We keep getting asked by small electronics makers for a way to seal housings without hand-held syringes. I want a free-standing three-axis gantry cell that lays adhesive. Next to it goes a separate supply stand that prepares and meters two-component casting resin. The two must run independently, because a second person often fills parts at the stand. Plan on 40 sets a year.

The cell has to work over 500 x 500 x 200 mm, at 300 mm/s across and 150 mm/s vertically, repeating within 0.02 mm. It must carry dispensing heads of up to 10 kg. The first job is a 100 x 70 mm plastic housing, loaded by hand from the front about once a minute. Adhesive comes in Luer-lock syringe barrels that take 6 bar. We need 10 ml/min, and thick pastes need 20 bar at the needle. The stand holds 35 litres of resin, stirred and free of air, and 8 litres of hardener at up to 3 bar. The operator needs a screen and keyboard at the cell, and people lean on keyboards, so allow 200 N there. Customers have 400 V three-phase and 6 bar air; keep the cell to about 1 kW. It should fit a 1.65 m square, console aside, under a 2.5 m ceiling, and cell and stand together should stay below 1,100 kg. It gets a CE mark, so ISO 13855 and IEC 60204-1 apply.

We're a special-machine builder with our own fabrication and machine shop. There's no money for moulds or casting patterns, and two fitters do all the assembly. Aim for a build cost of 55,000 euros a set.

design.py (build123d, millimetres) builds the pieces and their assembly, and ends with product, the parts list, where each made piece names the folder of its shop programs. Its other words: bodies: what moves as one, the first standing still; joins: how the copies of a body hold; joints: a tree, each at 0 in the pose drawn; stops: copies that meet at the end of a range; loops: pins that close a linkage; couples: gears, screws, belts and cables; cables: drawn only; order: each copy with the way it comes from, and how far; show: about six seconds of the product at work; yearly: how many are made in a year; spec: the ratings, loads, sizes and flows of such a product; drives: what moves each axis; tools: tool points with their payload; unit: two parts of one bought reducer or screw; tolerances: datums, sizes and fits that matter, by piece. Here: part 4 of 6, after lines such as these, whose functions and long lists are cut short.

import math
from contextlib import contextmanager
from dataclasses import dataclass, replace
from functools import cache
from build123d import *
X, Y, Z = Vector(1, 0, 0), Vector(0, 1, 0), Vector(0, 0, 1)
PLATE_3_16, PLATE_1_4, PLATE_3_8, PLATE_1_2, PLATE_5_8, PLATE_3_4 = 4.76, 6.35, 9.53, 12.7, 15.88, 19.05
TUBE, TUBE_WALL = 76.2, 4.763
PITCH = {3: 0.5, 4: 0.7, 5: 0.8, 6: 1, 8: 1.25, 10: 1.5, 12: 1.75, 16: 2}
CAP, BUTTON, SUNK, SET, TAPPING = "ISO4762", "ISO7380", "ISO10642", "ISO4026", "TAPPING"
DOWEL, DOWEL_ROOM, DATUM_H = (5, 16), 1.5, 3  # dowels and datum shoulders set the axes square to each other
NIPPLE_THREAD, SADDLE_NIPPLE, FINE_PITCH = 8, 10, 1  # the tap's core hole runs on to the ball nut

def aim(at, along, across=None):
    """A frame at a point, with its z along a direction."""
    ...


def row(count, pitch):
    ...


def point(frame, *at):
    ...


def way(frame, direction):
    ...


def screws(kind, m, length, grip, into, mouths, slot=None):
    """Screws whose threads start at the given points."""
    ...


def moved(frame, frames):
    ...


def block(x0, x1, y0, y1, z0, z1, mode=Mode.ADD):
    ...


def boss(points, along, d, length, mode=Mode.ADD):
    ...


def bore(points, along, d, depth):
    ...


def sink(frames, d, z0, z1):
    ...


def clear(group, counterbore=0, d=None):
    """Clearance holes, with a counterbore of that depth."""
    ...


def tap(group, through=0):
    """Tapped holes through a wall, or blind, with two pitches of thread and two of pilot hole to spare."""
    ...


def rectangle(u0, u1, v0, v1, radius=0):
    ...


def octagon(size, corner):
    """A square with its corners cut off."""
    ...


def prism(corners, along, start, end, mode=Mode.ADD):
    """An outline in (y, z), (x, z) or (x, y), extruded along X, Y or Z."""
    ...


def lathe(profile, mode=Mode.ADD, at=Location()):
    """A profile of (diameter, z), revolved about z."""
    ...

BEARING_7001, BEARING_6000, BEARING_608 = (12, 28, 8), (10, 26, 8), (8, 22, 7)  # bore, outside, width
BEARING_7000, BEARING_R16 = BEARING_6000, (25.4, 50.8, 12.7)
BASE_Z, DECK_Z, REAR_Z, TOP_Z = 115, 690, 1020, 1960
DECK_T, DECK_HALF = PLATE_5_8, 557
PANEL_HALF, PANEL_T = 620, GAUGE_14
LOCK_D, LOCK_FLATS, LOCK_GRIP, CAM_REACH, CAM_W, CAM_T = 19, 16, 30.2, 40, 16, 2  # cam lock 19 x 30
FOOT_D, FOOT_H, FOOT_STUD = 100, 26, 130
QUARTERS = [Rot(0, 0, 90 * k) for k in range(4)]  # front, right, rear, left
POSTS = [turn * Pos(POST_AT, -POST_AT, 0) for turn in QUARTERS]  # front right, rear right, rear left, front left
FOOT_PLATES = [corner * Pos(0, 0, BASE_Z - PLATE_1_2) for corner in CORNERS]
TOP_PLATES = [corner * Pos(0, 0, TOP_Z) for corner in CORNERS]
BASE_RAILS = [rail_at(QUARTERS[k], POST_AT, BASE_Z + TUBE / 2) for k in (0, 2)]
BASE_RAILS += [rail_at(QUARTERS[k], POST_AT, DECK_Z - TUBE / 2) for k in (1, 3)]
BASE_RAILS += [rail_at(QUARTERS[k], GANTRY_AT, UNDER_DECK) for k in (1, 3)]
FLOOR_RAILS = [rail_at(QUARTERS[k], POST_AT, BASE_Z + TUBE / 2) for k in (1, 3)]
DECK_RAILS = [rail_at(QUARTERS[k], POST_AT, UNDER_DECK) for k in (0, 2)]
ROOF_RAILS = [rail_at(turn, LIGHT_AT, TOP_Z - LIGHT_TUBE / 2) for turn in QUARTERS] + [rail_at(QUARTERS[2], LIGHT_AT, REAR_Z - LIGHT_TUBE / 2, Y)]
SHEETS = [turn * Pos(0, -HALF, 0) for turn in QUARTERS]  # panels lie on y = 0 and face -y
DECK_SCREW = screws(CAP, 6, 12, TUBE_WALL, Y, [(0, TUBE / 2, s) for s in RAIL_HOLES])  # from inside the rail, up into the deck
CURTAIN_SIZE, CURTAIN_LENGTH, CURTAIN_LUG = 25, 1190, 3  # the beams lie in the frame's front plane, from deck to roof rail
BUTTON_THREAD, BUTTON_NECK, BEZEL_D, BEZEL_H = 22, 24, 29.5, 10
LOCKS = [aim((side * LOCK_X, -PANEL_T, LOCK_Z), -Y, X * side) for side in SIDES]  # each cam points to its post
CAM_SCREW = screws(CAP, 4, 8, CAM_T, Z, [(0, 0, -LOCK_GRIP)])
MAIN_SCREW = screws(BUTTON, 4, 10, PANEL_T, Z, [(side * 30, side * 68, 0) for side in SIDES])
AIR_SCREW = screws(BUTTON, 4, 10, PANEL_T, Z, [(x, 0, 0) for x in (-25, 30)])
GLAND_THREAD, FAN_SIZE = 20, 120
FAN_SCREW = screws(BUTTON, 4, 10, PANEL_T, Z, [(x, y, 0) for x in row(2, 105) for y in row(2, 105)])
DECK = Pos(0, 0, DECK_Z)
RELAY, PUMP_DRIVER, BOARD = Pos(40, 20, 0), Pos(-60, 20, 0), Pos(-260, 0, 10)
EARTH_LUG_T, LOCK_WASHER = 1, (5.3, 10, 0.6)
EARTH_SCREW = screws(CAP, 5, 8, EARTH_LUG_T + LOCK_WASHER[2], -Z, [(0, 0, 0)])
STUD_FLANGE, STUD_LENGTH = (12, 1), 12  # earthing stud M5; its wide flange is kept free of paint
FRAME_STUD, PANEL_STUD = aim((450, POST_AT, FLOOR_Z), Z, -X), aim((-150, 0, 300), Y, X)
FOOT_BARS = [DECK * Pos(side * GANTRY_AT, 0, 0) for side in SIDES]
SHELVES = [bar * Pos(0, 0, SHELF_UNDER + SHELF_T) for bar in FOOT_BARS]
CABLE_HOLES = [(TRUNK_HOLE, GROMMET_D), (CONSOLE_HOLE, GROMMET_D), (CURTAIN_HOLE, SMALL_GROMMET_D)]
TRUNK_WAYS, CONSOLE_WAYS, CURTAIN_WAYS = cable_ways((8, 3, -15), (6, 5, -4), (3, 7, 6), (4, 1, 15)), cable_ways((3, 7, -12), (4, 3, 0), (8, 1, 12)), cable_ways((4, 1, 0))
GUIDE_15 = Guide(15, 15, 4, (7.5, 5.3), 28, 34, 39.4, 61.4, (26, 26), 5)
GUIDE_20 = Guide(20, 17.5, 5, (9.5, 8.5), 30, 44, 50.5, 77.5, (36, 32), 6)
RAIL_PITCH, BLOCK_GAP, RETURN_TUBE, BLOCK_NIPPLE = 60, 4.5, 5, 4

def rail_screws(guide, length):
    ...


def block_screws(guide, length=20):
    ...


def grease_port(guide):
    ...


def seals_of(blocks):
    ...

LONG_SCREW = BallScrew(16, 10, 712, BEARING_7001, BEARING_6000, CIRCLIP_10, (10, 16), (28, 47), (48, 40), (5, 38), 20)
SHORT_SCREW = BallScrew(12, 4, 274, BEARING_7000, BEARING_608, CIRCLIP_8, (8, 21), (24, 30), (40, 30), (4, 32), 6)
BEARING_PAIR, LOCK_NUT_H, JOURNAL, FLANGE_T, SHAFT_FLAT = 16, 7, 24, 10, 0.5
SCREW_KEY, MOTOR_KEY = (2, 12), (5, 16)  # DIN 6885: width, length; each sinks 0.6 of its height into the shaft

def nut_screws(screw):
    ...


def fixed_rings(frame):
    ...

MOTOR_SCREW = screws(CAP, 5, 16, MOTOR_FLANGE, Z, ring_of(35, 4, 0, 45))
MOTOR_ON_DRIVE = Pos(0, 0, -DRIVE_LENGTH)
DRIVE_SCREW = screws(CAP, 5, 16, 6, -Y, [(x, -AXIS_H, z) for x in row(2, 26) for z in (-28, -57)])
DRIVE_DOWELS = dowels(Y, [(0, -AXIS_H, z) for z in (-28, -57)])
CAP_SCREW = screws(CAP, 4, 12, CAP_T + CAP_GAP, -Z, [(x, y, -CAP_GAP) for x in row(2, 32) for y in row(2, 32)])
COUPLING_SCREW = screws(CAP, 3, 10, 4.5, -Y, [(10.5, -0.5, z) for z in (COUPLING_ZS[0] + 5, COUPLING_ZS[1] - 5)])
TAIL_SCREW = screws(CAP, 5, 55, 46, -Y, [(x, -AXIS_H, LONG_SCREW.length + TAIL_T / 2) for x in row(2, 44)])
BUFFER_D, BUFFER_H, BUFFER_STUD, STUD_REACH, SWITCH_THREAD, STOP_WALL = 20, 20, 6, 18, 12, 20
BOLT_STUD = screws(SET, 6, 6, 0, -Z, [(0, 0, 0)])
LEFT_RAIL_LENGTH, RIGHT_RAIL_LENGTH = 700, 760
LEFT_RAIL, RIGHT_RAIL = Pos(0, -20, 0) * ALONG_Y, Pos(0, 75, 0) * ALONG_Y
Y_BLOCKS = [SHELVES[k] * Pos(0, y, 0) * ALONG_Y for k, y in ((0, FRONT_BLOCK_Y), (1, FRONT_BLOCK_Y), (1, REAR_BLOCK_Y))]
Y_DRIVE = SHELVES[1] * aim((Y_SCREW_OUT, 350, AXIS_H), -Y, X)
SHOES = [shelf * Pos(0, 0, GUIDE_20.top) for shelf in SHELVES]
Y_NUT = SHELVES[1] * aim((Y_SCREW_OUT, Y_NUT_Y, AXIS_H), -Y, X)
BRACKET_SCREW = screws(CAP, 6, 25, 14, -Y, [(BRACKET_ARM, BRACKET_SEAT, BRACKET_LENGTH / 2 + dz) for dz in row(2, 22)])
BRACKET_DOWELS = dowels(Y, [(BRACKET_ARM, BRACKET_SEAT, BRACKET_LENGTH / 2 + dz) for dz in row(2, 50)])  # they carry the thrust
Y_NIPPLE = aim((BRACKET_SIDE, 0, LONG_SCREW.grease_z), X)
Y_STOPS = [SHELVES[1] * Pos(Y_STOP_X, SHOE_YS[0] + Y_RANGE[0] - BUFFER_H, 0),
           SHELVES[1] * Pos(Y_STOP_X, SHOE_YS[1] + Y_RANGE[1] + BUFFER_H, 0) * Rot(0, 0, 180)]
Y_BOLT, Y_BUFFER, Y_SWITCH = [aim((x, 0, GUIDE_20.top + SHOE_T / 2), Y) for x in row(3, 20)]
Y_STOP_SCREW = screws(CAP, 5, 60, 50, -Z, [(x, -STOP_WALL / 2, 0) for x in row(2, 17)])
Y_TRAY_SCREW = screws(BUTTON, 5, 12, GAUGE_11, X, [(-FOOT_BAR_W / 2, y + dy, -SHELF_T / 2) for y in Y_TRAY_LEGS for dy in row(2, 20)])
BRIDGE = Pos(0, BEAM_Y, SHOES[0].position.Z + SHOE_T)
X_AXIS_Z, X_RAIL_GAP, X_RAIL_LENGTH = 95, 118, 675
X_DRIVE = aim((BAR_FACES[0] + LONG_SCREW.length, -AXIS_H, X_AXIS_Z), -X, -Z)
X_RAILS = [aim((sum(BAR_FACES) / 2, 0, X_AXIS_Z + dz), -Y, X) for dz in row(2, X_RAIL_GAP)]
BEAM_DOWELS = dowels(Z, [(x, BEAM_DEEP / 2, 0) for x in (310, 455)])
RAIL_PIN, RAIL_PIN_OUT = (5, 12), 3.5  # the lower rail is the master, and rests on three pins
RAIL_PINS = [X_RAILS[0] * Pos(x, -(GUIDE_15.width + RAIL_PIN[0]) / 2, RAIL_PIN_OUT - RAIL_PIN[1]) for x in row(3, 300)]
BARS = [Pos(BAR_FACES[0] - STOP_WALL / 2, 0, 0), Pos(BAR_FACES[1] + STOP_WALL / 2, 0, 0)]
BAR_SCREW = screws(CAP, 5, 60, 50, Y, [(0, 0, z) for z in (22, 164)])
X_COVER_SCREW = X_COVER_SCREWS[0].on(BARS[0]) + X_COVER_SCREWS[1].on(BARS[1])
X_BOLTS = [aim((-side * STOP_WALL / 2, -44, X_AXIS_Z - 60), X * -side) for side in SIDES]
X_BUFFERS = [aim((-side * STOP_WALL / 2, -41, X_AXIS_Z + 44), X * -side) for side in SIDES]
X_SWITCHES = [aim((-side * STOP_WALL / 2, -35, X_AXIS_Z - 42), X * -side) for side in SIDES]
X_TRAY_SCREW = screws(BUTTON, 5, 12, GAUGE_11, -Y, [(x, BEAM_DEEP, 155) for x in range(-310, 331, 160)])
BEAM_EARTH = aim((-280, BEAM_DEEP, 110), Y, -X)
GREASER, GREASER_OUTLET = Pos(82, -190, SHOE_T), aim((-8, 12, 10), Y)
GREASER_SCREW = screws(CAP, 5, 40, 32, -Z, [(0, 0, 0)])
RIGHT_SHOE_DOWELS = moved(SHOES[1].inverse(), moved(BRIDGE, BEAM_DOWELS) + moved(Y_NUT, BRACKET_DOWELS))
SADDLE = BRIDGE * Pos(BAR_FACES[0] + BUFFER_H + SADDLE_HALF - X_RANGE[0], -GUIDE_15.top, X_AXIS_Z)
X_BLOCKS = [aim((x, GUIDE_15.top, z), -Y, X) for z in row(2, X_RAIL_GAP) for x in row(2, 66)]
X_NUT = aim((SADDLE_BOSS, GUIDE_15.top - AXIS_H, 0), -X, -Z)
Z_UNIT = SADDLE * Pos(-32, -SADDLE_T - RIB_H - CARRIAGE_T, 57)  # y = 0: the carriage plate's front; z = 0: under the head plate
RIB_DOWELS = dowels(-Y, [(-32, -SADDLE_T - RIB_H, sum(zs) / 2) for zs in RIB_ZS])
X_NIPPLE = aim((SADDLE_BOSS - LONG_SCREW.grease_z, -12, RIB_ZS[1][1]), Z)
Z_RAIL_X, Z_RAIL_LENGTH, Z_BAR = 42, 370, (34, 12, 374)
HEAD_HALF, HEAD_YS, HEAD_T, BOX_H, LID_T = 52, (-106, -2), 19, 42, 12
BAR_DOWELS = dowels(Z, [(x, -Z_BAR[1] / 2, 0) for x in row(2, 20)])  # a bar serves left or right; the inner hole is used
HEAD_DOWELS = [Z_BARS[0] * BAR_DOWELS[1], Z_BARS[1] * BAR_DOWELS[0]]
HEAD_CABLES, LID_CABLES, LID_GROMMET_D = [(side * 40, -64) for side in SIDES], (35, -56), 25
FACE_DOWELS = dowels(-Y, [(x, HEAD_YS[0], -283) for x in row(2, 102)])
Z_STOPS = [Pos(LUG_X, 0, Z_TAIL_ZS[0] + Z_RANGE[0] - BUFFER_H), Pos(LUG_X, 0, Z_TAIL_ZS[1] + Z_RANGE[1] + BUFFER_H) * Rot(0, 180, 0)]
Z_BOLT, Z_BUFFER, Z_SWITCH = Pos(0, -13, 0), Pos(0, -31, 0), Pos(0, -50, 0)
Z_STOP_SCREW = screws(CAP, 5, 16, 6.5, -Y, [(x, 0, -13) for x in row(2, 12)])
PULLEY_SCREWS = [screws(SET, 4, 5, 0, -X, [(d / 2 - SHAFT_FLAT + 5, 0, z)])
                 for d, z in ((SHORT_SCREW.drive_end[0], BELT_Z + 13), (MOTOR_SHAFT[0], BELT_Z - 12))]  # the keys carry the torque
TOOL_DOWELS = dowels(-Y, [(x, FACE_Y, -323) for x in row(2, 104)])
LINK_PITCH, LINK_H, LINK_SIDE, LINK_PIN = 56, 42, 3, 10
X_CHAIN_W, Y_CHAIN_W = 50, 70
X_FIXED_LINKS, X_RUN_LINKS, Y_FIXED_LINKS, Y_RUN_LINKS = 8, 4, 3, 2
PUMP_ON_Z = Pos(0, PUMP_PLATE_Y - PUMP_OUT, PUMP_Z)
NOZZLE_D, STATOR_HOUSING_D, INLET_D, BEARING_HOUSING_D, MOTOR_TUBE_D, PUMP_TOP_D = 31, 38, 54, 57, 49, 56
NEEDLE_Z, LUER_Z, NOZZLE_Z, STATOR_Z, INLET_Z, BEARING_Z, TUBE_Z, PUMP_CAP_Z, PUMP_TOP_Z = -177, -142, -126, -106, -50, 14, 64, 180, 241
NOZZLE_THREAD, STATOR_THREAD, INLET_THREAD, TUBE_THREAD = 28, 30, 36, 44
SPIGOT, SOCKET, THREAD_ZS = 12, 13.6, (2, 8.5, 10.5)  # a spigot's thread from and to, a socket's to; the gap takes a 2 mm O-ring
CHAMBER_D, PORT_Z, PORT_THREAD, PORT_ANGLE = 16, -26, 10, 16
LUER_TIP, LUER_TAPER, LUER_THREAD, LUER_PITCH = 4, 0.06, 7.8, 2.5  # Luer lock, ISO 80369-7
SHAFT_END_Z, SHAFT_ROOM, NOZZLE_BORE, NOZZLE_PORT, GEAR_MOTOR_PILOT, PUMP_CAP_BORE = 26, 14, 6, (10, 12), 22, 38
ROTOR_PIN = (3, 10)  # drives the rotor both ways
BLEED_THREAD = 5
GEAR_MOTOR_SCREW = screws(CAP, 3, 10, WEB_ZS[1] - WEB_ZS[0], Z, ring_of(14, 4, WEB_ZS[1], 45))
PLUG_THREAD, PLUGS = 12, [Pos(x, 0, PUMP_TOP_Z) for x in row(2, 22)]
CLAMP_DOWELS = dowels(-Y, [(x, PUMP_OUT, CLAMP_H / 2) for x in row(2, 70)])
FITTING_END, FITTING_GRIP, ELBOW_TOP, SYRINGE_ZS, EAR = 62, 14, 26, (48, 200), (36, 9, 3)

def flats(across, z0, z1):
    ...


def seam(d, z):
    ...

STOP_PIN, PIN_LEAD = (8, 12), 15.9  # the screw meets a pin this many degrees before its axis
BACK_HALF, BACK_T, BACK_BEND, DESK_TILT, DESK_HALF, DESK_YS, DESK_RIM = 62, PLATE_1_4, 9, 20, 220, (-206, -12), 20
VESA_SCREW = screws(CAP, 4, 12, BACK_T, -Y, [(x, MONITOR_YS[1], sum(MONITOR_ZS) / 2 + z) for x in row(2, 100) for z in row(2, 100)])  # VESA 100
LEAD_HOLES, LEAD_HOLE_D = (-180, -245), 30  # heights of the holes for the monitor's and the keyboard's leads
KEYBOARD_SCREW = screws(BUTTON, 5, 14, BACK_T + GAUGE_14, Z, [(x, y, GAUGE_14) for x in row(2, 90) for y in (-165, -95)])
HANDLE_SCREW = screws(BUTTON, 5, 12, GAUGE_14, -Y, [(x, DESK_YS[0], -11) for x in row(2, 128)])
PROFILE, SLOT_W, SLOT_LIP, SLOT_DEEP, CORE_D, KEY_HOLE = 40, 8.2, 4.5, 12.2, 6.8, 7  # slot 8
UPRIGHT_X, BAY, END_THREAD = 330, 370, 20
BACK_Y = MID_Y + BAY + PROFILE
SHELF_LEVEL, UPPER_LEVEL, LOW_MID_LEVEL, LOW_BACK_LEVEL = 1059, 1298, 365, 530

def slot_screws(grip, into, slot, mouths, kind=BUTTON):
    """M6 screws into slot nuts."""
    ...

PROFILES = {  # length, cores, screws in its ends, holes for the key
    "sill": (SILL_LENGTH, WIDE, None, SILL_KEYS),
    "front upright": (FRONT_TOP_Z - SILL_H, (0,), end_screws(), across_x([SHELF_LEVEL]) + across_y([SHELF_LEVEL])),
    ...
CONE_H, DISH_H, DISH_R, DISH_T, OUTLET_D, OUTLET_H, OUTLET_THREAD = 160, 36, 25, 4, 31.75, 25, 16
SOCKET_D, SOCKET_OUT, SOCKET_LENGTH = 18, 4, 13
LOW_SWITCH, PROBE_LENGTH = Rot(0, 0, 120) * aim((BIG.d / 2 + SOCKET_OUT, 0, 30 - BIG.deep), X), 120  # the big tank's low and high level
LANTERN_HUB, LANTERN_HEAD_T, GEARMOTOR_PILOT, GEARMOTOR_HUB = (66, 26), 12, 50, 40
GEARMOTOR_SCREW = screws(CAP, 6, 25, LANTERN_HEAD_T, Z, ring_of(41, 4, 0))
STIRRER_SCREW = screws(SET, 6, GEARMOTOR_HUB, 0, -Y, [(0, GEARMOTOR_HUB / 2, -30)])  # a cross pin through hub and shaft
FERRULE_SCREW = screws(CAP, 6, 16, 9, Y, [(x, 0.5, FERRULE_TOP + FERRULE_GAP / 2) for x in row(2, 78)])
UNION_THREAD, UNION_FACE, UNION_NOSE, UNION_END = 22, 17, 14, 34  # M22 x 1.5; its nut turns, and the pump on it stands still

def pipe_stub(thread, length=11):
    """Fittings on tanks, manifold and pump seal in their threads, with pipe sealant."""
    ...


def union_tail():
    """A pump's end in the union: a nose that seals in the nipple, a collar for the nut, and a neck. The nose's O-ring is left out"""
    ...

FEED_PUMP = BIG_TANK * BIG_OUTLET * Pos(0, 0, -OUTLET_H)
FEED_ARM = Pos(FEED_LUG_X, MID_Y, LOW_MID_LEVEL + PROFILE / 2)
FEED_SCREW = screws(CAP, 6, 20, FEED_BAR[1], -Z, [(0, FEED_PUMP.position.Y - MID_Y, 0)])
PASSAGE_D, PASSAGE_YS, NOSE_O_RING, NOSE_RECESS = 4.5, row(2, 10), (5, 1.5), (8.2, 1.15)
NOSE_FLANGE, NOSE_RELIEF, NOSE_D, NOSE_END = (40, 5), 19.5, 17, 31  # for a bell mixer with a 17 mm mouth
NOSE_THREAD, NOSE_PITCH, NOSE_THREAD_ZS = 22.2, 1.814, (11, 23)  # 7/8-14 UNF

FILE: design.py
@cache
def make_metering_pump():
    with BuildPart() as pump:
        lathe(union_tail() + [(35, UNION_END), (35, 105), (44, 108), (44, 150), (41, 150), (41, 240), (0, 240)])
        flats(32, UNION_END, 60)
        flats(38, 160, 200)
        for d, z in ((35, 72), (41, 206)):
            seam(d, z)
        boss([(0, 0, 130)], -X, 18, 42)
        with Locations(Rot(0, 0, -50)):  # bleed screw
            boss([(20, 0, 220)], X, 9, 3)
        bore([(0, 0, 0)], Z, 5.5, 50)
    return pump.part


@cache
def make_metering_motor():
    with BuildPart() as motor:
        lathe([(0, 240), (52, 240), (52, 288), (56, 290), (56, 302), (0, 302)])
        for z0, z1, corners in ((302, 330, octagon(60, 8)), (330, 395, octagon(54, 9)), (395, 440, rectangle(-29, 29, -29, 29, 4))):  # flange, stator, encoder
            prism(corners, Z, z0, z1)
    return motor.part


@cache
def make_mixer_nut():
    """Open at both ends: it slides over the mixer, and draws the bell against the nose."""
    (start, end), bell = NOSE_THREAD_ZS, NOSE_END + 2
    with BuildPart() as nut:
        lathe([(NOSE_THREAD, start + 1), (30, start + 1), (30, bell), (18, bell + 13), (15.2, bell + 13), (15.2, bell + 4.8), (20.2, bell - 0.2), (20.2, end + 1),
               (NOSE_THREAD, end + 1)])
    return nut.part


@cache
def make_static_mixer():
    mouth, bell = NOSE_THREAD_ZS[1] + 1, NOSE_END + 2
    with BuildPart() as mixer:  # its mixing elements are left out
        lathe([(NOSE_D, mouth), (20, mouth), (20, bell), (15, bell + 5), (15, 365), (5, 395), (3, 395), (12, 365), (12, bell + 4), (15, NOSE_END), (NOSE_D, NOSE_END)])
    return mixer.part


@cache
def make_pressure_sensor():
    with BuildPart() as sensor:
        lathe(pipe_stub(12) + [(24, 0), (24, 14), (28, 14), (28, 44), (16, 48), (14, 62), (0, 62)])
    return sensor.part


# The stop button's box stands on a plate, which is screwed to the back upright's inner face
STOP_PLATE, STOP_PLATE_RIM = Pos(UPRIGHT_X - PROFILE / 2, BACK_Y - PROFILE / 2, 1090), 4
STOP_PLATE_SCREW = slot_screws(PLATE_1_4, X, Z, [(0, 1.5 * PROFILE, z) for z in row(2, 50)])
STOP_BOX_SIZE, STOP_BOX_GAP = 68, 20
STOP_BOX = STOP_PLATE * Pos(STOP_BOX_SIZE / 2, -STOP_BOX_GAP, 0)
STOP_BOX_SCREW = screws(BUTTON, 4, 12, PLATE_1_4, X, [(-STOP_BOX_SIZE / 2, y - STOP_BOX_SIZE / 2, z) for y in row(2, 44) for z in row(2, 44)])
STOP_BOX_GLAND = aim((-12, -STOP_BOX_SIZE / 2, -STOP_BOX_SIZE / 2), -Z)
STOP_BOX_BUTTON = aim((STOP_BOX_SIZE / 2, -STOP_BOX_SIZE / 2, 0), X)
REGULATOR = Pos(-255, 0, SHELF_LEVEL)
REGULATOR_SCREW = slot_screws(3, Y, X, [(0, 0, 0)])
AIR_FILTER = Pos(265, BACK_Y, LOW_BACK_LEVEL - PROFILE / 2)
AIR_FILTER_SCREW = slot_screws(3, Z, X, [(-42, 0, 0)])


@cache
def make_stop_plate():
    half, front = STOP_BOX_SIZE / 2 + STOP_PLATE_RIM, -STOP_BOX_GAP - STOP_BOX_SIZE - STOP_PLATE_RIM
    with BuildPart() as plate:
        prism(rectangle(front, 2 * PROFILE - STOP_PLATE_RIM, -half, half, 3), X, -PLATE_1_4, 0)
        clear(STOP_PLATE_SCREW)
        clear(STOP_BOX_SCREW.on(STOP_BOX).within(STOP_PLATE))
    return plate.part


@cache
def make_stop_box():
    half = STOP_BOX_SIZE / 2
    with BuildPart() as box:
        prism(rectangle(-STOP_BOX_SIZE, 0, -half, half, 5), X, -half, 0)
        boss([STOP_BOX_GLAND.position], -Z, 18, 20)
        tap(STOP_BOX_SCREW, 8)
    return box.part


@cache
def make_stop_box_lid():
    half = STOP_BOX_SIZE / 2
    with BuildPart() as lid:
        prism(rectangle(-STOP_BOX_SIZE, 0, -half, half, 5), X, 0, half)
        sink([STOP_BOX_BUTTON], BUTTON_THREAD, 0, -BUTTON_NECK)
        sink([STOP_BOX_BUTTON * Pos(u, v) for u in row(2, 54) for v in row(2, 54)], 7, 0, -3)  # over its four screws
    return lid.part


@cache
def make_air_regulator():
    with BuildPart() as regulator:
        block(-14, 14, -3, 0, -70, 12)
        prism(rectangle(-26, 26, -52, 0, 6), Z, -135, -70)
        boss([(0, -30, -70)], Z, 36, 38)
        prism(rectangle(26, 110, -48, -4, 6), Z, -130, -88)
        lathe([(0, 0), (14, 0), (14, 8), (48, 8), (48, 28), (42, 28), (42, 25), (0, 25)], at=aim((-8, -52, -108), -Y))
        boss([(75, -26, -130)], -Z, 18, 50)
        boss([(110, -26, -109)], X, 20, 20)
        bore([(75, -26, -88)], -Z, 12, 10)
        clear(REGULATOR_SCREW)
    return regulator.part


@cache
def make_air_knob():
    with BuildPart() as knob:
        prism(rectangle(52, 98, -46, -6, 10), Z, -88, -46)
        boss([(75, -26, -88)], -Z, 12, 10)
    return knob.part


@cache
def make_air_filter():
    with BuildPart() as head:
        block(-54, 0, -14, 14, -3, 0)
        boss([(0, 0, 0)], -Z, 58, 22)
        clear(AIR_FILTER_SCREW)
    return head.part


@cache
def make_filter_bowl():
    with BuildPart() as bowl:
        lathe([(0, -22), (48, -22), (48, -115, 12), (14, -115), (14, -128), (0, -128)])
    return bowl.part


# ---------------------------------------------------------------- Parts list

STEEL, STAINLESS, ALUMINIUM, EXTRUSION = "mild steel S235", "stainless steel 304", "aluminium 6061-T6", "aluminium 6063-T6"
DARK, RED, GREY, BRIGHT = "#2b2c2e paint", "#9c1226 paint", "#a9acb0 paint", "stainless steel"
BLACK = "black plastic"
PIECES = {}


def made(material, finish, *names, **more):
    for name in names:
        PIECES[name] = {"folder": name.lower().replace(" ", "_"), "material": material, "finish": finish, **more}


def bought(sold_as, name, finish, grams=0, material="steel C45", **more):
    """Without grams, a piece weighs what its shape and material give."""
    PIECES[name] = {"bought": sold_as, "finish": finish, "material": material, **({"grams": grams} if grams else {}), **more}


def xyz(vector):
    return [round(value, 4) + 0 for value in vector]


def female(d, z0, z1, pitch=None, at=Location()):
    return [{"male": False, "d": d, "pitch": pitch or PITCH[d], "from": xyz(point(at, 0, 0, z0)), "to": xyz(point(at, 0, 0, z1))}]


def male(*sizes, **place):
    return [{**female(*sizes, **place)[0], "male": True}]


def tapped(group, depth):
    return [thread for mouth in group.mouths for thread in female(group.m, 0, -depth, at=mouth)]


def spigot_thread(d, z, up):
    return male(d, z + up * THREAD_ZS[0], z + up * THREAD_ZS[1], FINE_PITCH)


def socket_thread(d, z, up):
    return female(d, z, z + up * THREAD_ZS[2], FINE_PITCH)


# Cell
made(STEEL, DARK, "Post", "Base rail", "Floor rail", "Deck rail", "Roof rail", "Corner plate", "Swivel plate", "Deck", "Roof sheet", "Rear duct")
made(STEEL, DARK, "Corner cover", "Control cover", "Front panel", "Side panel", "Rear panel")
made(STEEL, RED, "Red corner cover", folder="corner_cover")
made("acrylic", "#1d1e21 plastic", "Side pane")
made("acrylic", "clear", "Clear side pane", folder="side_pane")
made("acrylic", "clear", "Rear pane")
bought("self-adhesive sealing strip 14 x 2.2, EPDM", "Deck seal", "black rubber", material="rubber EPDM")
made(ALUMINIUM, "aluminium", "Floor sheet")
made("FR4", "#1d6b3a plastic", "Interface board")
bought("levelling foot M16 x 130, 100 across, 20 kN, with lock nut", "Foot base", BLACK, 150, "PA6-GF30")
bought("levelling foot M16 x 130, 100 across, 20 kN, with lock nut", "Foot stud", "zinc steel", 210, threads=male(16, BASE_Z - PLATE_1_2, FOOT_H + FOOT_STUD))
bought("recessed grip 140 x 32, snap-in", "Recessed grip", BLACK, 22, "PA6")
made(STEEL, DARK, "Lock keeper")
bought("cam lock 19 x 30, keyed alike", "Panel lock", "chrome", 55, "zinc", threads=male(LOCK_D, 0, -LOCK_GRIP, 1) + tapped(CAM_SCREW, 8))
bought("nut M19 x 1", "Lock ring", "zinc steel", 3, threads=female(LOCK_D, -PANEL_T, -PANEL_T - 3, 1))
bought("cam 40 for a cam lock", "Lock cam", "zinc steel", 11)
bought("flanged spacer bush M4, 7 x 5.2, flange 14", "Pane bush", "blackened steel", 2.3)
BUTTON_BARREL = male(BUTTON_THREAD, 0, -14, 1)
for colour, lens in (("Amber", "#d99a1c plastic"), ("White", "#d8d8d4 plastic")):
    bought(f"lit push button 22 mm 24 V, {colour.lower()}", f"{colour} button", "chrome", 25, "zinc", threads=BUTTON_BARREL)
    bought(f"lit push button 22 mm 24 V, {colour.lower()}", f"{colour} lens", lens, 3, "PC")
bought("start and stop double push button 22 mm 24 V", "Double button", "chrome", 35, "PA6", threads=BUTTON_BARREL)
bought("key selector switch 22 mm 24 V", "Key switch", "chrome", 60, "zinc", threads=BUTTON_BARREL)
bought("emergency stop button 22 mm, two channels", "Stop collar", "#e8b80e plastic", 20, "PA6", threads=BUTTON_BARREL)
bought("emergency stop button 22 mm, two channels", "Stop mushroom", "#d6281e plastic", 25, "PA6")
bought("main switch 3-pole 400 V 20 A, lockable, in a case with rear entry", "Main switch", "#d6281e plastic", 300, "PA6", threads=tapped(MAIN_SCREW, 12))
bought("ring nut M22 x 1", "Button nut", BLACK, 2, "PA6", threads=female(BUTTON_THREAD, -PANEL_T, -PANEL_T - 6, 1))
bought("contact block 400 V 20 A with screw terminals", "Contact block", BLACK, 35, "PA6")
bought(f"safety light curtain 24 V 5 W, {CURTAIN_LENGTH} long, 14 mm resolution, 10 ms", "Light curtain", DARK, 950, EXTRUSION)
bought("cable gland M20 x 1.5", "Gland", BLACK, 12, "PA6", threads=male(GLAND_THREAD, 0, -10, 1.5))
bought("gland nut M20 x 1.5", "Gland nut", BLACK, 2, "PA6", threads=female(GLAND_THREAD, -PANEL_T, -PANEL_T - 5, 1.5))
bought("fan 24 V 4 W, 120 x 25", "Fan", BLACK, 160, "PBT-GF30", threads=tapped(FAN_SCREW, 12))
bought("servo drive 230 V 400 W, 2.8 A, 8.4 A peak, quick stop and safe torque off, 24 V control supply", "Servo drive", BLACK, 1100, "PC-ABS")
bought("contactor 3-pole 400 V 9 A, 24 V coil", "Contactor", "light grey plastic", 350, "PA6")
bought("circuit breaker 3-pole 400 V 10 A", "Breaker", "light grey plastic", 360, "PA6")
bought("mains filter 400 V 10 A", "Mains filter", "zinc steel", 800)
bought("power supply 24 V 13 A 320 W with eight fused outputs", "Power supply", "aluminium", 900, ALUMINIUM)
bought("industrial PC 24 V 45 W with motion controller and I/O", "Industrial PC", DARK, 3200, ALUMINIUM)
bought("safety relay 24 V 5 W for stop button and light curtain, with reset, instant and delayed contacts 6 A", "Safety relay", "#e8b80e plastic", 380, "PA6")
bought("DC motor driver 24 V 5 A with encoder input", "Pump driver", "aluminium", 150, ALUMINIUM)
bought("air unit G1/4 6 bar: filter, regulator, 24 V 2 W dump valve", "Air unit", GREY, 900, ALUMINIUM, threads=tapped(AIR_SCREW, 12))
bought("hexagon standoff M3 x 10, male and female", "Standoff", "brass", 2, "brass C360",
       threads=female(3, 0, -6) + male(3, -BOARD.position.Z, -BOARD.position.Z - 6))
bought("ring terminal M5, 2.5 mm2", "Earth lug", "brass", 1, "copper")
bought("toothed lock washer DIN 6798 A 5.3", "Toothed washer", "zinc steel", 0.3, "spring steel")
bought("earthing weld stud M5 x 12, flange 12", "Earth stud", "steel", 2.4, STEEL, threads=male(EARTH_SCREW.m, 2, STUD_LENGTH))
bought("earth bar with eight terminals", "Earth bar", "brass", 150, "brass C360")
PIECES["Earth nut"] = {"bought": "ISO4032 M5"}
ENTRY_PLATES = {f"{name} entry plate": (hole, DECK_T, ways)
                for name, (_, hole), ways in zip(("Trunk", "Console", "Curtain"), CABLE_HOLES, (TRUNK_WAYS, CONSOLE_WAYS, CURTAIN_WAYS))}
for name, (hole, wall, ways) in ENTRY_PLATES.items():
    bought(f"snap-in membrane cable entry plate IP65 for a {hole} mm hole, {len(ways)}-way", name, "black rubber", material="rubber")
GROMMETS = {"Lid grommet": (LID_GROMMET_D, LID_T), "Console grommet": (LEAD_HOLE_D, BACK_T)}
for name, (hole, wall) in GROMMETS.items():
    bought(f"snap-in cable grommet for a {hole} mm hole in a {wall:.0f} mm wall", name, "black rubber", material="rubber")

# Gantry
made(STEEL, DARK, "Foot bar", "Portal foot", "Gusset", "Portal", "Left shelf", "Right shelf", "Y chain tray", "Pedestal", "Table")
made(ALUMINIUM, "aluminium", "Drive block", "Bearing cap", "Tail block", "Y stop", "Y nut bracket", "Left shoe", "Right shoe", "Beam", "Tail bar",
     "End bar", "Saddle")
made(ALUMINIUM, "aluminium", "Carriage plate", "Z nut bracket", "Z stop", "Z rail bar", "Z head plate", "Z bearing cap", "Belt box", "Belt lid",
     "Z tail block", "Slide plate")
made(STAINLESS, BRIGHT, "Bridge cover", "Cable guard", "X chain tray", "Chain mast")
bought("housing to be sealed, 100 x 70", "Workpiece", "#3a3b3e plastic", 50, "ABS", prop=True)
bought("needle cleaner with waste cup", "Needle cleaner", DARK, 180, ALUMINIUM)
bought("grease distributor with nipple", "Grease block", "aluminium", 80, ALUMINIUM)
RAILS = {"Left Y rail": (GUIDE_20, LEFT_RAIL_LENGTH), "Right Y rail": (GUIDE_20, RIGHT_RAIL_LENGTH), "X rail": (GUIDE_15, X_RAIL_LENGTH),
         "Z rail": (GUIDE_15, Z_RAIL_LENGTH)}
for name, (guide, length) in RAILS.items():
    bought(f"profile rail size {guide.width} x {length}, hardened and ground", name, "steel", round(length * (2.21 if guide == GUIDE_20 else 1.45)),
           "bearing steel 100Cr6")

for guide, grams in ((GUIDE_20, 290), (GUIDE_15, 170)):
    sold_as = f"recirculating ball guide block size {guide.width} with end seals"
    bought(sold_as, f"Guide block {guide.width}", "steel", grams, "bearing steel 100Cr6", threads=tapped(block_screws(guide), guide.deep))
    bought(sold_as, f"Guide seal {guide.width}", "#b5202a plastic", 5, "acetal (POM)", threads=female(BLOCK_NIPPLE, 0, -4, at=grease_port(guide)))
bought("grease nipple M4", "Block nipple", "zinc steel", 1, threads=male(BLOCK_NIPPLE, 0, -0.8 * BLOCK_NIPPLE))
bought("grease nipple DIN 71412 A, M8 x 1", "Grease nipple", "zinc steel", 5, threads=male(NIPPLE_THREAD, 0, -0.8 * NIPPLE_THREAD, 1))
bought("grease nipple DIN 71412 A, M10 x 1", "Saddle nipple", "zinc steel", 8, threads=male(SADDLE_NIPPLE, 0, -0.8 * SADDLE_NIPPLE, 1))
for name, screw, grams in (("Long", LONG_SCREW, (1120, 220)), ("Short", SHORT_SCREW, (260, 130))):
    sold_as = f"ball screw {screw.d} x {screw.lead}, {screw.length} long, ground, with preloaded nut"
    bought(sold_as, f"{name} ball screw", "steel", grams[0], "bearing steel 100Cr6", threads=male(screw.fixed[0], -BEARING_PAIR, -JOURNAL, 1))
    bought(sold_as, f"{name} ball nut", "steel", grams[1], "bearing steel 100Cr6")
    bought(f"bearing lock nut M{screw.fixed[0]} x 1", f"{name} lock nut", "blackened steel", 10,
           threads=female(screw.fixed[0], -BEARING_PAIR, -BEARING_PAIR - LOCK_NUT_H, 1))
BEARINGS = {"7001": BEARING_7001, "7000": BEARING_7000, "6000": BEARING_6000, "608": BEARING_608, "R16": BEARING_R16}
for number, (d, outside, width) in BEARINGS.items():
    kind = "angular contact ball bearing" if number.startswith("7") else "sealed ball bearing"
    for ring in ("Inner", "Outer"):
        bought(f"{kind} {number}, {d} x {outside} x {width}", f"{ring} ring {number}", "steel", material="bearing steel 100Cr6")
for name, standard in (("Circlip 8", "DIN 471"), ("Circlip 10", "DIN 471"), ("Circlip 22", "DIN 472"), ("Circlip 26", "DIN 472")):
    bought(f"{name.lower()} {standard}", name, "blackened steel", material="spring steel", flexible=True)
for axis, rating, grams in (("X", "200 W 0.64 N m", 800), ("Y", "400 W 1.27 N m", 1150), ("Z", "200 W 0.64 N m with 24 V spring brake 1.3 N m,", 1300)):
    sold_as = f"servo motor 230 V {rating} 3000 rpm, 17-bit encoder, flange 60"
    bought(sold_as, f"{axis} motor", BLACK, grams, "aluminium A380")
    bought(sold_as, f"{axis} motor shaft", "steel")
bought("jaw coupling 30 x 35, bores 14 and 10, clamping hubs, 7 N m", "Coupling", "aluminium", 50, ALUMINIUM, threads=tapped(COUPLING_SCREW, 8))
bought("rubber buffer 20 x 20, 70 Shore A, with stud M6", "Buffer", "black rubber", 15, "rubber", threads=male(BUFFER_STUD, 0, -STUD_REACH))
bought("hardened stop bolt M6, 15 high", "Stop bolt", "blackened steel", 11, threads=male(BOLT_STUD.m, 0, -BOLT_STUD.length))
bought("inductive limit switch M12 x 1, 24 V, normally closed, 10 mm on all metals", "Limit switch", "brass", 25, "brass C360",
       threads=male(SWITCH_THREAD, -STOP_WALL, 0, 1))
bought("timing pulley T5, 20 teeth, bore 8 with keyway", "Screw pulley", "aluminium", 30, ALUMINIUM, threads=female(4, 0, -5, at=PULLEY_SCREWS[0].seats[0]))
bought("timing pulley T5, 20 teeth, bore 14 with keyway, flanged", "Motor pulley", "aluminium", 30, ALUMINIUM, threads=female(4, 0, -5, at=PULLEY_SCREWS[1].seats[0]))
for name, (width, length) in (("Screw key", SCREW_KEY), ("Motor key", MOTOR_KEY)):
    bought(f"parallel key DIN 6885 A {width} x {width} x {length}", name, "steel")
bought("timing belt T5 x 200, 10 wide", "Belt", "black rubber", 5, "TPU", flexible=True)
for name in ("Idler post", "Idler roller"):
    bought("eccentric belt idler 22 x 12, ball-raced", name, "steel", 20)
PIECES["Chain nut"] = {"bought": "ISO10511 M4"}
PIECES["Washer"] = {"bought": "ISO7089 M10"}
PIECES["Small washer"] = {"bought": "ISO7089 M6"}
for name, size in (("Dowel", DOWEL), ("Rail pin", RAIL_PIN), ("Rotor pin", ROTOR_PIN)):
    PIECES[name] = {"bought": "ISO2338 %dx%d" % size}
bought(f"diamond locating pin {DOWEL[0]} x {DOWEL[1]}, shank f7, head e8, hardened", "Diamond pin", "steel")
for axis, width, counts in (("X", X_CHAIN_W, (X_FIXED_LINKS, 1, X_RUN_LINKS, 1)), ("Y", Y_CHAIN_W, (Y_FIXED_LINKS, 1, Y_RUN_LINKS, 1))):
    for name, count in zip(("fixed run", "link", "upper run", "end link"), counts):
        bought(f"energy chain {width} x {LINK_H}, pitch {LINK_PITCH}", f"{axis} chain {name}", BLACK, count * width, "PA6-GF30")

# Pump
made(ALUMINIUM, "aluminium", "Pump plate", "Clamp block", "Clamp bar")
made(STAINLESS, BRIGHT, "Syringe strap", "Feed elbow")
made(STAINLESS, BRIGHT, "Pump nozzle", threads=spigot_thread(NOZZLE_THREAD, STATOR_Z, 1) + female(PORT_THREAD, NOZZLE_Z, NOZZLE_Z + NOZZLE_PORT[0], FINE_PITCH))
made(STAINLESS, BRIGHT, "Stator housing", threads=socket_thread(NOZZLE_THREAD, STATOR_Z, 1) + spigot_thread(STATOR_THREAD, INLET_Z, 1))
made(STAINLESS, BRIGHT, "Inlet housing", threads=socket_thread(STATOR_THREAD, INLET_Z, 1) + socket_thread(INLET_THREAD, BEARING_Z, -1))
made(STAINLESS, BRIGHT, "Pump bearing housing", threads=spigot_thread(INLET_THREAD, BEARING_Z, -1) + spigot_thread(TUBE_THREAD, TUBE_Z, 1))
made(ALUMINIUM, "aluminium", "Motor tube", threads=socket_thread(TUBE_THREAD, TUBE_Z, 1) + socket_thread(TUBE_THREAD, PUMP_CAP_Z, -1))
made(ALUMINIUM, "aluminium", "Pump cap", threads=spigot_thread(TUBE_THREAD, PUMP_CAP_Z, -1))
made("stainless steel 420", BRIGHT, "Pump shaft")  # hardened to 45 HRC, and ground under its seal
bought("progressive cavity set, 0.14 ml a turn, 20 bar: chromed rotor on its flexible rod, hardened to 45 HRC", "Pump rotor", "chrome",
       material="stainless steel 420")
bought("progressive cavity set, 0.14 ml a turn, 20 bar: FKM stator", "Pump stator", "black rubber", 28, "rubber FKM")
bought("planetary gear motor 36 mm 24 V 25 W, 110 rpm, 1.5 N m, with encoder", "Gear motor", "steel", 420, threads=tapped(GEAR_MOTOR_SCREW, 7))
bought("planetary gear motor 36 mm 24 V 25 W, 110 rpm, 1.5 N m, with encoder", "Gear motor shaft", "steel", 20)
bought("pressure shaft seal 10 x 22 x 7, FKM, 10 bar", "Pump seal", "black rubber", 3, "rubber FKM")
bought("bleed valve M5, stainless", "Bleed valve", BRIGHT, 5, "stainless steel 316", threads=male(BLEED_THREAD, 0, -5))
bought(f"O-ring {NOSE_O_RING[0]} x {NOSE_O_RING[1]}, EPDM", f"O-ring {NOSE_O_RING[0]}", "black rubber", material="rubber EPDM")
for bore_d, cord in ((23, 2), (24, 2), (30, 2), (57, 2)):
    bought(f"O-ring {bore_d} x {cord}, FKM", f"O-ring {bore_d}", "black rubber", material="rubber FKM")
bought("circular connector M12 24 V 4 A, socket and plug", "Pump socket", "chrome", 18, "brass C360", threads=male(PLUG_THREAD, 0, -8, 1))
bought("circular connector M12 24 V 4 A, socket and plug", "Pump plug", BLACK, 12, "TPU")
bought("circular connector M12 24 V 4 A, socket and plug", "Encoder plug", BLACK, 15, "TPU")
bought("push-in elbow M5, tube 6", "Purge elbow", "chrome", 12, "brass C360", threads=male(5, 0, -4))
bought("male Luer lock adapter M10 x 1, stainless", "Needle lock", BRIGHT, 20, "stainless steel 316",
       threads=male(PORT_THREAD, NOZZLE_Z, NOZZLE_Z + 8, 1) + female(LUER_THREAD, LUER_Z, LUER_Z + 5, LUER_PITCH))
bought("dispensing needle, Luer lock, 1.2 bore", "Needle", "#8aa82c plastic", 1, "PP", threads=male(LUER_THREAD, LUER_Z, LUER_Z + 5, LUER_PITCH))
bought("compression fitting M10 x 1, tube 5/16 in, stainless", "Inlet fitting", BRIGHT, 35, "stainless steel 316",
       threads=male(PORT_THREAD, INLET_D / 2 - 8, INLET_D / 2, 1, at=aim((0, 0, PORT_Z), X)))
LUER_ZS = (SYRINGE_ZS[0] - 6, SYRINGE_ZS[0] - 1)
bought("female Luer lock adapter for tube 5/16 in, stainless", "Luer adapter", BRIGHT, 22, "stainless steel 316",
       threads=male(LUER_THREAD, *LUER_ZS, LUER_PITCH))
bought("syringe barrel, Luer lock, 6 bar", "Syringe", "#dfe2e3 plastic", 25, "PP", threads=female(LUER_THREAD, *LUER_ZS, LUER_PITCH))
bought("bayonet air adapter for a syringe barrel, 6 bar", "Syringe cap", "#e8c21a plastic", 25, "acetal (POM)")
bought("spring clip 38, stainless", "Syringe clip", BRIGHT, 7, "stainless spring steel 301", flexible=True)

# Console
made(STEEL, DARK, "Swivel base", "Swivel hub", "Arm riser", "Arm boom", "Drop tube", "Drop plate", "Console back", "Keyboard tray")
made("acetal (POM)", BLACK, "Swivel bush", "Friction pad")
bought("elastomer spring 8 x 8, 90 Shore A", "Friction spring", "black rubber", material="rubber")
made("PA12", "#2b2c2e plastic", "Pendant holder")
PIECES["Stop pin"] = {"bought": "ISO2338 %dx%d" % STOP_PIN}
bought("monitor 19 in 24 V 25 W, VESA 100", "Monitor", BLACK, 3300, "ABS", threads=tapped(VESA_SCREW, 10))
bought("monitor 19 in 24 V 25 W, VESA 100", "Screen", "#3c3d40 plastic", 400, "glass")
bought("USB keyboard with track ball", "Keyboard", BLACK, 600, "ABS", threads=tapped(KEYBOARD_SCREW, 8))
bought("USB keyboard with track ball", "Keys", "#38393c plastic", 100, "ABS")
bought("bow handle 128, M5", "Tray handle", "aluminium", 70, ALUMINIUM, threads=tapped(HANDLE_SCREW, 12))
bought("teach pendant 24 V 3 W", "Pendant", BLACK, 250, "ABS")

# Supply stand
made(EXTRUSION, "aluminium", *[name.capitalize() for name in PROFILES])
made(ALUMINIUM, "aluminium", "Big bearer", "Small bearer", "Feed arm", "Head bar", "Shelf plate")
made(STAINLESS, BRIGHT, "Drip tray", "Manifold", "Tank cone", "Tank dish", "Tank outlet", "Tank spacer", "Lantern foot", "Lantern tube",
     "Lantern head", "Stirrer shaft", "Stirrer blade")
made(STAINLESS, BRIGHT, *[f"{size} {name}" for size in ("Big", "Small") for name in ("flange", "shell", "lid")])
made(STAINLESS, BRIGHT, "Mixer nose", threads=male(NOSE_THREAD, *NOSE_THREAD_ZS, NOSE_PITCH))
made("rubber FKM", "black rubber", "Big gasket")
made("rubber EPDM", "black rubber", "Small gasket")  # stands amine hardeners
bought("end cap for profile 40 x 40", "End cap", BLACK, 5, "PA6")
bought("end cap for profile 40 x 80", "Wide end cap", BLACK, 10, "PA6")
bought("slot nut 8, M6", "Slot nut", "zinc steel", 11, threads=female(6, 1.2 - SLOT_LIP, -10.9))
PIECES["Lid nut"] = {"bought": "ISO4032 M12"}
for name, finish, grams in (("Controller", DARK, 3800), ("Controller bezel", "aluminium", 100), ("Controller screen", "#55575a plastic", 100)):
    bought("metering controller 24 V 100 W with touch screen", name, finish, grams, ALUMINIUM)
bought("geared motor 400 V 120 W, 60 rpm, 17 N m, hollow shaft", "Stirrer motor", "#8e9296 paint", 6600, "aluminium A380", threads=tapped(GEARMOTOR_SCREW, 16))
bought("geared motor 400 V 120 W, 60 rpm, 17 N m, hollow shaft", "Stirrer motor shaft", "steel", 600,
       threads=[thread for zs in ((0, -7), (7 - GEARMOTOR_HUB, -GEARMOTOR_HUB)) for thread in female(6, *zs, at=STIRRER_SCREW.seats[0])])
bought("shaft seal 25.4 x 50.8 x 7, FKM", "Stirrer seal", "black rubber", 14, "rubber FKM")
PIPE_THREAD, SENSOR_THREAD = male(OUTLET_THREAD, 0, -11, 1.5), male(12, 0, -11, 1)
bought("clamp ferrule 50.5 with stub M16 x 1.5, stainless", "Clamp ferrule", BRIGHT, material="stainless steel 316", threads=PIPE_THREAD)
bought("clamp gasket 50.5, FKM", "Ferrule gasket", "black rubber", material="rubber FKM")
bought("bolted ferrule clamp 50.5, plain half", "Front ferrule clamp", BRIGHT, material=STAINLESS)
bought("bolted ferrule clamp 50.5, tapped half", "Rear ferrule clamp", BRIGHT, material=STAINLESS, threads=tapped(FERRULE_SCREW, 8))
bought("union nipple M16 x 1.5 to M22 x 1.5, stainless", "Union nipple", BRIGHT, material="stainless steel 316",
       threads=PIPE_THREAD + male(UNION_THREAD, 7, UNION_FACE, 1.5))
for name, sold_as in (("Feed", "feed pump 24 V 60 W with geared motor"), ("Metering", "metering pump 24 V 40 W with servo gear motor")):
    bought(sold_as, f"{name} union nut", BRIGHT, 45, "stainless steel 316", threads=female(UNION_THREAD, 9, UNION_FACE + 4, 1.5))
bought("ball valve with filling tee and clamp flange 50.5, stainless", "Tank valve", BRIGHT, 900, "stainless steel 316")
bought("ball valve with filling tee and clamp flange 50.5, stainless", "Valve grip", "#1f7fe0 plastic", 15, "PVC")
bought("weld-in socket M12 x 1, stainless", "Weld socket", BRIGHT, 14, STAINLESS, threads=female(12, 0, -SOCKET_LENGTH, 1))
bought("air connector M12 x 1 with 3 bar relief valve", "Relief valve", "brass", 90, "brass C360", threads=SENSOR_THREAD)
bought("capacitive level switch M12 x 1, 24 V", "Level switch", "brass", 40, "stainless steel 316", threads=SENSOR_THREAD)
bought(f"capacitive level switch M12 x 1, 24 V, with a {PROBE_LENGTH} mm rod", "Level probe", "brass", 80, "stainless steel 316", threads=SENSOR_THREAD)
bought("filling funnel with clamp lid, stainless", "Funnel", BRIGHT, 1400, "stainless steel 316", threads=PIPE_THREAD)
bought("hose union M16 x 1.5, stainless", "Hose union", BRIGHT, 150, "stainless steel 316", threads=PIPE_THREAD)
bought("feed pump 24 V 60 W with geared motor", "Feed pump", BRIGHT, 3800, "stainless steel 316",
       threads=tapped(FEED_SCREW.on(FEED_ARM).within(FEED_PUMP), 14))
bought("feed pump 24 V 60 W with geared motor", "Feed motor", BLACK, 2000, "aluminium A380")
bought("rotary vane vacuum pump 230 V 180 W", "Vacuum pump", "#5b5e62 paint", 9000, "aluminium A380")
bought("wall cabinet 600 x 920 x 380 with the stand's 400 V switchgear and 24 V supply", "Stand cabinet", "#c9cacc paint", 42000, STEEL)
bought("metering pump 24 V 40 W with servo gear motor", "Metering pump", BRIGHT, 900, "stainless steel 316")
bought("metering pump 24 V 40 W with servo gear motor", "Metering motor", BLACK, 1100, "aluminium A380")
bought("retaining nut 7/8-14 UNF for bell mixers", "Mixer nut", BRIGHT, 70, "stainless steel 316",
       threads=female(NOSE_THREAD, NOSE_THREAD_ZS[0] + 1, NOSE_THREAD_ZS[1] + 1, NOSE_PITCH))
bought("static bell mixer 12 x 360, throw-away", "Static mixer", "#6f8cf0 plastic", 25, "PP")
bought("pressure sensor M12 x 1, 24 V, 40 bar", "Pressure sensor", BLACK, 90, "stainless steel 316", threads=SENSOR_THREAD)
made(ALUMINIUM, "aluminium", "Stop plate")
bought("push button box, one hole, M4 inserts in its base", "Stop box", BLACK, 65, "PC", threads=tapped(STOP_BOX_SCREW, 8))
bought("push button box, one hole, M4 inserts in its base", "Stop box lid", "light grey plastic", 55, "PC", threads=female(BUTTON_THREAD, 0, -14, 1, at=STOP_BOX_BUTTON))
bought("air regulator G1/4, 6 bar in, 2.5 bar out, with gauge and shut-off valve", "Air regulator", "aluminium", 520, "aluminium A380")
bought("air regulator G1/4, 6 bar in, 2.5 bar out, with gauge and shut-off valve", "Air knob", "#d6281e plastic", 20, "PA6")
bought("vacuum line filter with catch bowl", "Air filter", BLACK, 180, "aluminium A380")
bought("vacuum line filter with catch bowl", "Filter bowl", "aluminium", 120, "aluminium A380")


def beyond(frames):
    return [at * Pos(0, 0, DOWEL[1]) * Rot(180, 0, 0) for at in frames]


DOWEL_HOLES = {  # in each piece's own frame; z runs from the dowel's end to the joint
    "Drive block": beyond(DRIVE_DOWELS),
    "Right shelf": moved(SHELVES[1].inverse() * Y_DRIVE, DRIVE_DOWELS),
    "Right shoe": RIGHT_SHOE_DOWELS,
    "Y nut bracket": beyond(BRACKET_DOWELS),
    "Beam": moved(X_DRIVE, DRIVE_DOWELS) + beyond(BEAM_DOWELS) + RAIL_PINS,
    "Saddle": RIB_DOWELS,
    "Carriage plate": moved(Z_UNIT.inverse() * SADDLE, beyond(RIB_DOWELS)),
    "Z rail bar": BAR_DOWELS,
    "Z head plate": beyond(HEAD_DOWELS),
    "Z tail block": FACE_DOWELS,
    "Slide plate": beyond(FACE_DOWELS) + TOOL_DOWELS,
    "Pump plate": beyond(TOOL_DOWELS) + moved(PUMP_ON_Z, CLAMP_DOWELS),
    "Clamp block": beyond(CLAMP_DOWELS),
}
DOWEL_BAND, WIDE_BANDS = 0.03, {"Beam": 0.08}  # of position; wider where the holes lie far from the datums


# ---------------------------------------------------------------- Places, bodies and order of assembly

PLACES, BODIES, JOINS, ORDER = {}, {"frame": []}, [], []
BENCHES = [ORDER]  # the step lists that are open: the product's, and those of groups being built aside
SCREW_NAMES = {CAP: "Cap screw", BUTTON: "Button screw", SUNK: "Countersunk screw", SET: "Set screw", TAPPING: "Tapping screw"}


def body(name, origin=Location()):
    """A function that places copies of one or more pieces on this body, and gives their names."""

    def place(pieces, *frames):
        names = []
        for piece in [pieces] if isinstance(pieces, str) else pieces:
            for at in frames or [Location()]:
                PLACES.setdefault(piece, []).append(origin * at)
                names.append(f"{piece}-{len(PLACES[piece])}")
        BODIES.setdefault(name, []).extend(names)
        return names

    return place


def place_of(copy):
    piece, number = copy.rsplit("-", 1)
    return PLACES[piece][int(number) - 1]


def put(copies, source=Z, travel=50, **how):
    moves = {"path": [xyz(move) for move in source]} if isinstance(source, list) else {"from": xyz(source), "travel": travel}
    BENCHES[-1].append({"put": copies, **(moves if BENCHES[-1] and "in_place" not in how else {}), **how})
    return copies


@contextmanager
def aside(name, source, travel=0):
    """What is put inside this block is built on the bench, and then goes in as one."""
    BENCHES.append([])
    yield
    ORDER.append({"group": name, "steps": BENCHES.pop()})
    put(["@" + name], source, travel)


def put_along(copies, local, travel):
    """Each copy comes along its own axis; those with one direction share a step."""
    steps = {}
    for copy in copies:
        steps.setdefault(tuple(xyz(way(place_of(copy), local))), []).append(copy)
    for source, names in steps.items():
        put(names, Vector(source), travel)
    return copies


def drive(on, group, *frames, reach=5):
    size = f"{'' if group.kind == TAPPING else 'M'}{group.m}x{group.length}"
    name = f"{SCREW_NAMES[group.kind]} {size}"
    PIECES[name] = {"bought": f"{group.kind} {size}"}
    return put_along(on(name, *(group.on(*frames) if frames else group).seats), Z, group.length + reach)


def drive_singly(on, group, at):
    for head in group.seats:
        drive(on, replace(group, seats=(head,)), at)


def join(how, copies, others, count=1):
    """Joins each copy to the nearest of the others."""
    for copy in copies:
        nearest = sorted(others, key=lambda other: (place_of(other).position - place_of(copy).position).length)
        JOINS.extend([copy, other, how] for other in nearest[:count])
    return copies


frame, bridge, carriage, slide = body("frame"), body("bridge", BRIDGE), body("carriage", Z_UNIT), body("slide", Z_UNIT)


def fit_earth_lug(on, at, stud=False):
    """A lug and a toothed washer, under a screw of their own or under the nut of a weld stud."""
    at *= Pos(0, 0, STUD_FLANGE[1] * stud)
    put_along(on("Earth lug", at), Z, 15)
    put_along(on("Toothed washer", at * Pos(0, 0, EARTH_LUG_T)), Z, 15)
    if stud:
        put_along(on("Earth nut", at * Pos(0, 0, EARTH_SCREW.grip)), Z, 15)
    else:
        drive(on, EARTH_SCREW, at)


def weld_earth_stud(at, onto):
    join("weld", put_along(frame("Earth stud", at), Z, 15), onto)


def fit_grommets(on, name, frames, wall):
    join("snap", put_along(on(name, *frames), Z, 25), [wall])


def build_frame():
    posts = put(frame("Post", *POSTS))
    join("weld", put(frame("Floor rail", *FLOOR_RAILS), Z, 1900), posts, 2)
    base_rails = join("weld", put(frame("Base rail", *BASE_RAILS[:2]), Z, 1900), posts, 2)
    weld_earth_stud(FRAME_STUD, base_rails[1:])
    join("weld", put_along(frame("Lock keeper", *[sheet * lock for sheet in SHEETS[1::2] for lock in LOCKS]), Z, 40), posts)
    deck_rails = join("weld", put(frame("Deck rail", *DECK_RAILS), Z, 1400), posts, 2)
    join("weld", put(frame("Base rail", *BASE_RAILS[2:4]), Z, 1400), posts, 2)
    join("weld", put(frame("Base rail", *BASE_RAILS[4:]), Z, 1400), deck_rails, 2)
    for rails in (ROOF_RAILS[4:], ROOF_RAILS[0:4:2], ROOF_RAILS[1:4:2]):
        join("weld", put(frame("Roof rail", *rails), Z, 1100), posts, 2)
    join("weld", put(frame("Corner plate", *FOOT_PLATES), -Z), posts)
    join("weld", put(frame("Corner plate", *TOP_PLATES[1:]) + frame("Swivel plate", TOP_PLATES[0])), posts)
    for post in POSTS:
        put(frame(("Foot base", "Foot stud"), post), -Z, 70)
    with aside("deck", -Y, 1300):
        deck = put(frame("Deck", DECK))
        join("glue", put_along(frame("Deck seal", DECK, DECK * QUARTERS[2]), X, 10), deck)
    drive(frame, DECK_SCREW, *DECK_RAILS, reach=TUBE)
    fit_earth_lug(frame, FRAME_STUD, stud=True)


def fit_guide_blocks(on, guide, blocks, source, travel):
    for at in blocks:
        unit = put(on(f"Guide block {guide.width}", at) + on(f"Guide seal {guide.width}", *seals_of([at])), source, travel)
        join("press", unit[1:], unit[:1])  # the end seals come screwed to the block


def fit_rail(on, name, rails, source):
    put(on(name, *rails), source)
    drive(on, rail_screws(*RAILS[name]), *rails)


def fit_bearings(fixed, turning, number, frames, source, travel):
    for at in frames:
        put(fixed(f"Outer ring {number}", at) + turning(f"Inner ring {number}", at), source, travel)


def fit_stops(on, at, bolt, buffer, switch):
    put_along(on("Stop bolt", at * bolt), Z, 10)
    put_along(on("Buffer", at * buffer), Z, STUD_REACH + 3)
    put_along(on("Limit switch", at * switch), -Z, 50)


def fit_dowels(on, frames, into, name="Dowel"):
    # Dowels are m6 in H7, a light press, and are set with retaining compound; drawn size on size
    join("press", put_along(on(name, *frames), Z, 30), [into])


def fit_pin_pair(on, frames, into):
    """A round dowel places the piece, and a diamond pin only turns it, so the holes' distance may scatter."""
    first, second = frames
    fit_dowels(on, [first], into)
    pin = on("Diamond pin", aim(second.position, way(second, Z), (second.position - first.position).normalized()))
    join("glue", put_along(pin, Z, 30), [into])  # it slides in, is turned across the line to the dowel, and sets in retaining compound


def fit_block_nipples(on, guide, ends):
    put_along(on("Block nipple", *[at * grease_port(guide) for at in ends]), Z, 6)


def fit_washers(on, name, t, group):
    put_along(on(name, *[head * Pos(0, 0, -t) for head in group.seats]), Z, 20)


def fit_drive_block(on, at, onto):
    fit_pin_pair(on, moved(at, DRIVE_DOWELS), onto)
    put(on("Drive block", at), way(at, Y), 80)
    drive(on, DRIVE_SCREW, at)


def build_ball_screw(fixed, turning, moving, at, nut_at):
    """The long screw with its nut, the cap, and the fixed pair of bearings."""
    along = way(at, Z)
    put(turning("Long ball screw", at) + moving("Long ball nut", nut_at))
    put(fixed("Bearing cap", at), -along)
    fit_bearings(fixed, turning, "7001", fixed_rings(at), -along, 50)
    put(turning("Long lock nut", at), -along)


def fit_tail_bearing(fixed, turning, at, screw, number):
    end = at * Pos(0, 0, screw.length)
    fit_bearings(fixed, turning, number, [end], way(at, Z), 20)
    put(turning(f"Circlip {screw.floating[0]}", end * Pos(0, 0, screw.floating[2])), way(at, Z), 10)

def fit_motor(axis, fixed, turning, at, screw):
    coupling = put(turning("Coupling", at), way(at, -Z), 60)
    shaft = turning(f"{axis} motor shaft", at * MOTOR_ON_DRIVE)
    put(fixed(f"{axis} motor", at * MOTOR_ON_DRIVE) + shaft, way(at, -Z), 40)
    drive(fixed, MOTOR_SCREW, at * MOTOR_ON_DRIVE)
    drive(turning, COUPLING_SCREW, at)
    join("clamp", coupling, [screw] + shaft, 2)


def build_gantry_stand():
    bars = put(frame("Foot bar", *FOOT_BARS))
    foot = join("weld", put(frame("Portal foot", DECK)), bars, 2)
    portal = join("weld", put(frame("Portal", DECK)), foot + bars, 3)
    gussets = join("weld", join("weld", put(frame("Gusset", *FOOT_BARS), Z, 650), bars), portal)
    shelves = put(frame("Left shelf", SHELVES[0]) + frame("Right shelf", SHELVES[1]), Z, 70)
    join("weld", join("weld", shelves, gussets), portal)


def build_y_axis():
    turning, moving = body("Y screw"), body("bridge")
    fit_rail(frame, "Left Y rail", [SHELVES[0] * LEFT_RAIL], Z)
    fit_rail(frame, "Right Y rail", [SHELVES[1] * RIGHT_RAIL], Z)
    fit_guide_blocks(moving, GUIDE_20, Y_BLOCKS[::-1], -Y, 400)
    fit_block_nipples(moving, GUIDE_20, [Y_BLOCKS[1] * QUARTERS[2], Y_BLOCKS[2]])
    put(moving("Left shoe", SHOES[0]) + moving("Right shoe", SHOES[1]))
    drive(moving, block_screws(GUIDE_20), *Y_BLOCKS)
    put(moving("Grease block", SHOES[0] * GREASER))
    drive(moving, GREASER_SCREW, SHOES[0] * GREASER)
    fit_drive_block(frame, Y_DRIVE, "Right shelf-1")
    with aside("Y ball screw", -Y, 850):
        build_ball_screw(frame, turning, moving, Y_DRIVE, Y_NUT)
        put(moving("Y nut bracket", Y_NUT), -Y, 300)
        drive(moving, nut_screws(LONG_SCREW), Y_NUT)
        fit_tail_bearing(frame, turning, Y_DRIVE, LONG_SCREW, "6000")
    drive(frame, CAP_SCREW, Y_DRIVE)
    put(frame("Tail block", Y_DRIVE * Pos(0, 0, LONG_SCREW.length)), -Y, 30)
    drive(frame, TAIL_SCREW, Y_DRIVE)
    fit_pin_pair(moving, moved(Y_NUT, BRACKET_DOWELS), "Right shoe-1")
    drive(moving, BRACKET_SCREW, Y_NUT)
    put_along(moving("Grease nipple", Y_NUT * Y_NIPPLE), Z, 10)
    fit_motor("Y", frame, turning, Y_DRIVE, "Long ball screw-1")
    for k, at in enumerate(Y_STOPS, 1):
        with aside(f"Y stop {k}", Z, 70):
            put(frame("Y stop", at))
            fit_stops(frame, at, Y_BOLT, Y_BUFFER, Y_SWITCH)
    drive(frame, Y_STOP_SCREW, *Y_STOPS)
    put(frame("Y chain tray", SHELVES[0]), -X)
    drive(frame, Y_TRAY_SCREW, SHELVES[0])


def build_bridge():
    turning, moving, saddle = body("X screw", BRIDGE), body("carriage", BRIDGE), BRIDGE.inverse() * SADDLE
    put(bridge("Beam"))
    fit_dowels(bridge, RAIL_PINS, "Beam-1", "Rail pin")
    fit_rail(bridge, "X rail", X_RAILS, -Y)
    fit_guide_blocks(moving, GUIDE_15, [saddle * at for at in X_BLOCKS[::-1]], -X, 550)
    fit_block_nipples(moving, GUIDE_15, [saddle * at * QUARTERS[2 * (at.position.X < 0)] for at in X_BLOCKS])
    fit_drive_block(bridge, X_DRIVE, "Beam-1")
    with aside("X ball screw", -X, 850):
        build_ball_screw(bridge, turning, moving, X_DRIVE, saddle * X_NUT)
        put(moving("Saddle", saddle), -X, 520)
        drive(moving, nut_screws(LONG_SCREW), saddle * X_NUT)
        fit_tail_bearing(bridge, turning, X_DRIVE, LONG_SCREW, "6000")
    drive(bridge, CAP_SCREW, X_DRIVE)
    drive(moving, block_screws(GUIDE_15).on(*X_BLOCKS), saddle)
    put_along(moving("Saddle nipple", saddle * X_NIPPLE), Z, 10)
    for name, at, source, *stops in zip(("Tail bar", "End bar"), BARS, (-X, -Y), X_BOLTS, X_BUFFERS, X_SWITCHES):
        with aside(name.lower(), source, 80):
            put(bridge(name, at))
            fit_stops(bridge, at, *stops)
    drive(bridge, BAR_SCREW, *BARS)
    fit_motor("X", bridge, turning, X_DRIVE, "Long ball screw-2")
    put(bridge("Bridge cover"), -Y, 70)
    drive(bridge, X_COVER_SCREW)
    put(bridge("X chain tray"), Y)
    drive(bridge, X_TRAY_SCREW)
    fit_earth_lug(bridge, BEAM_EARTH)


def fit_z_stop(k):
    with aside(f"Z stop {k + 1}", -X, 40):
        put(carriage("Z stop", Z_STOPS[k]))
        fit_stops(carriage, Z_STOPS[k], Z_BOLT, Z_BUFFER, Z_SWITCH)
    drive(carriage, Z_STOP_SCREW, Z_STOPS[k])
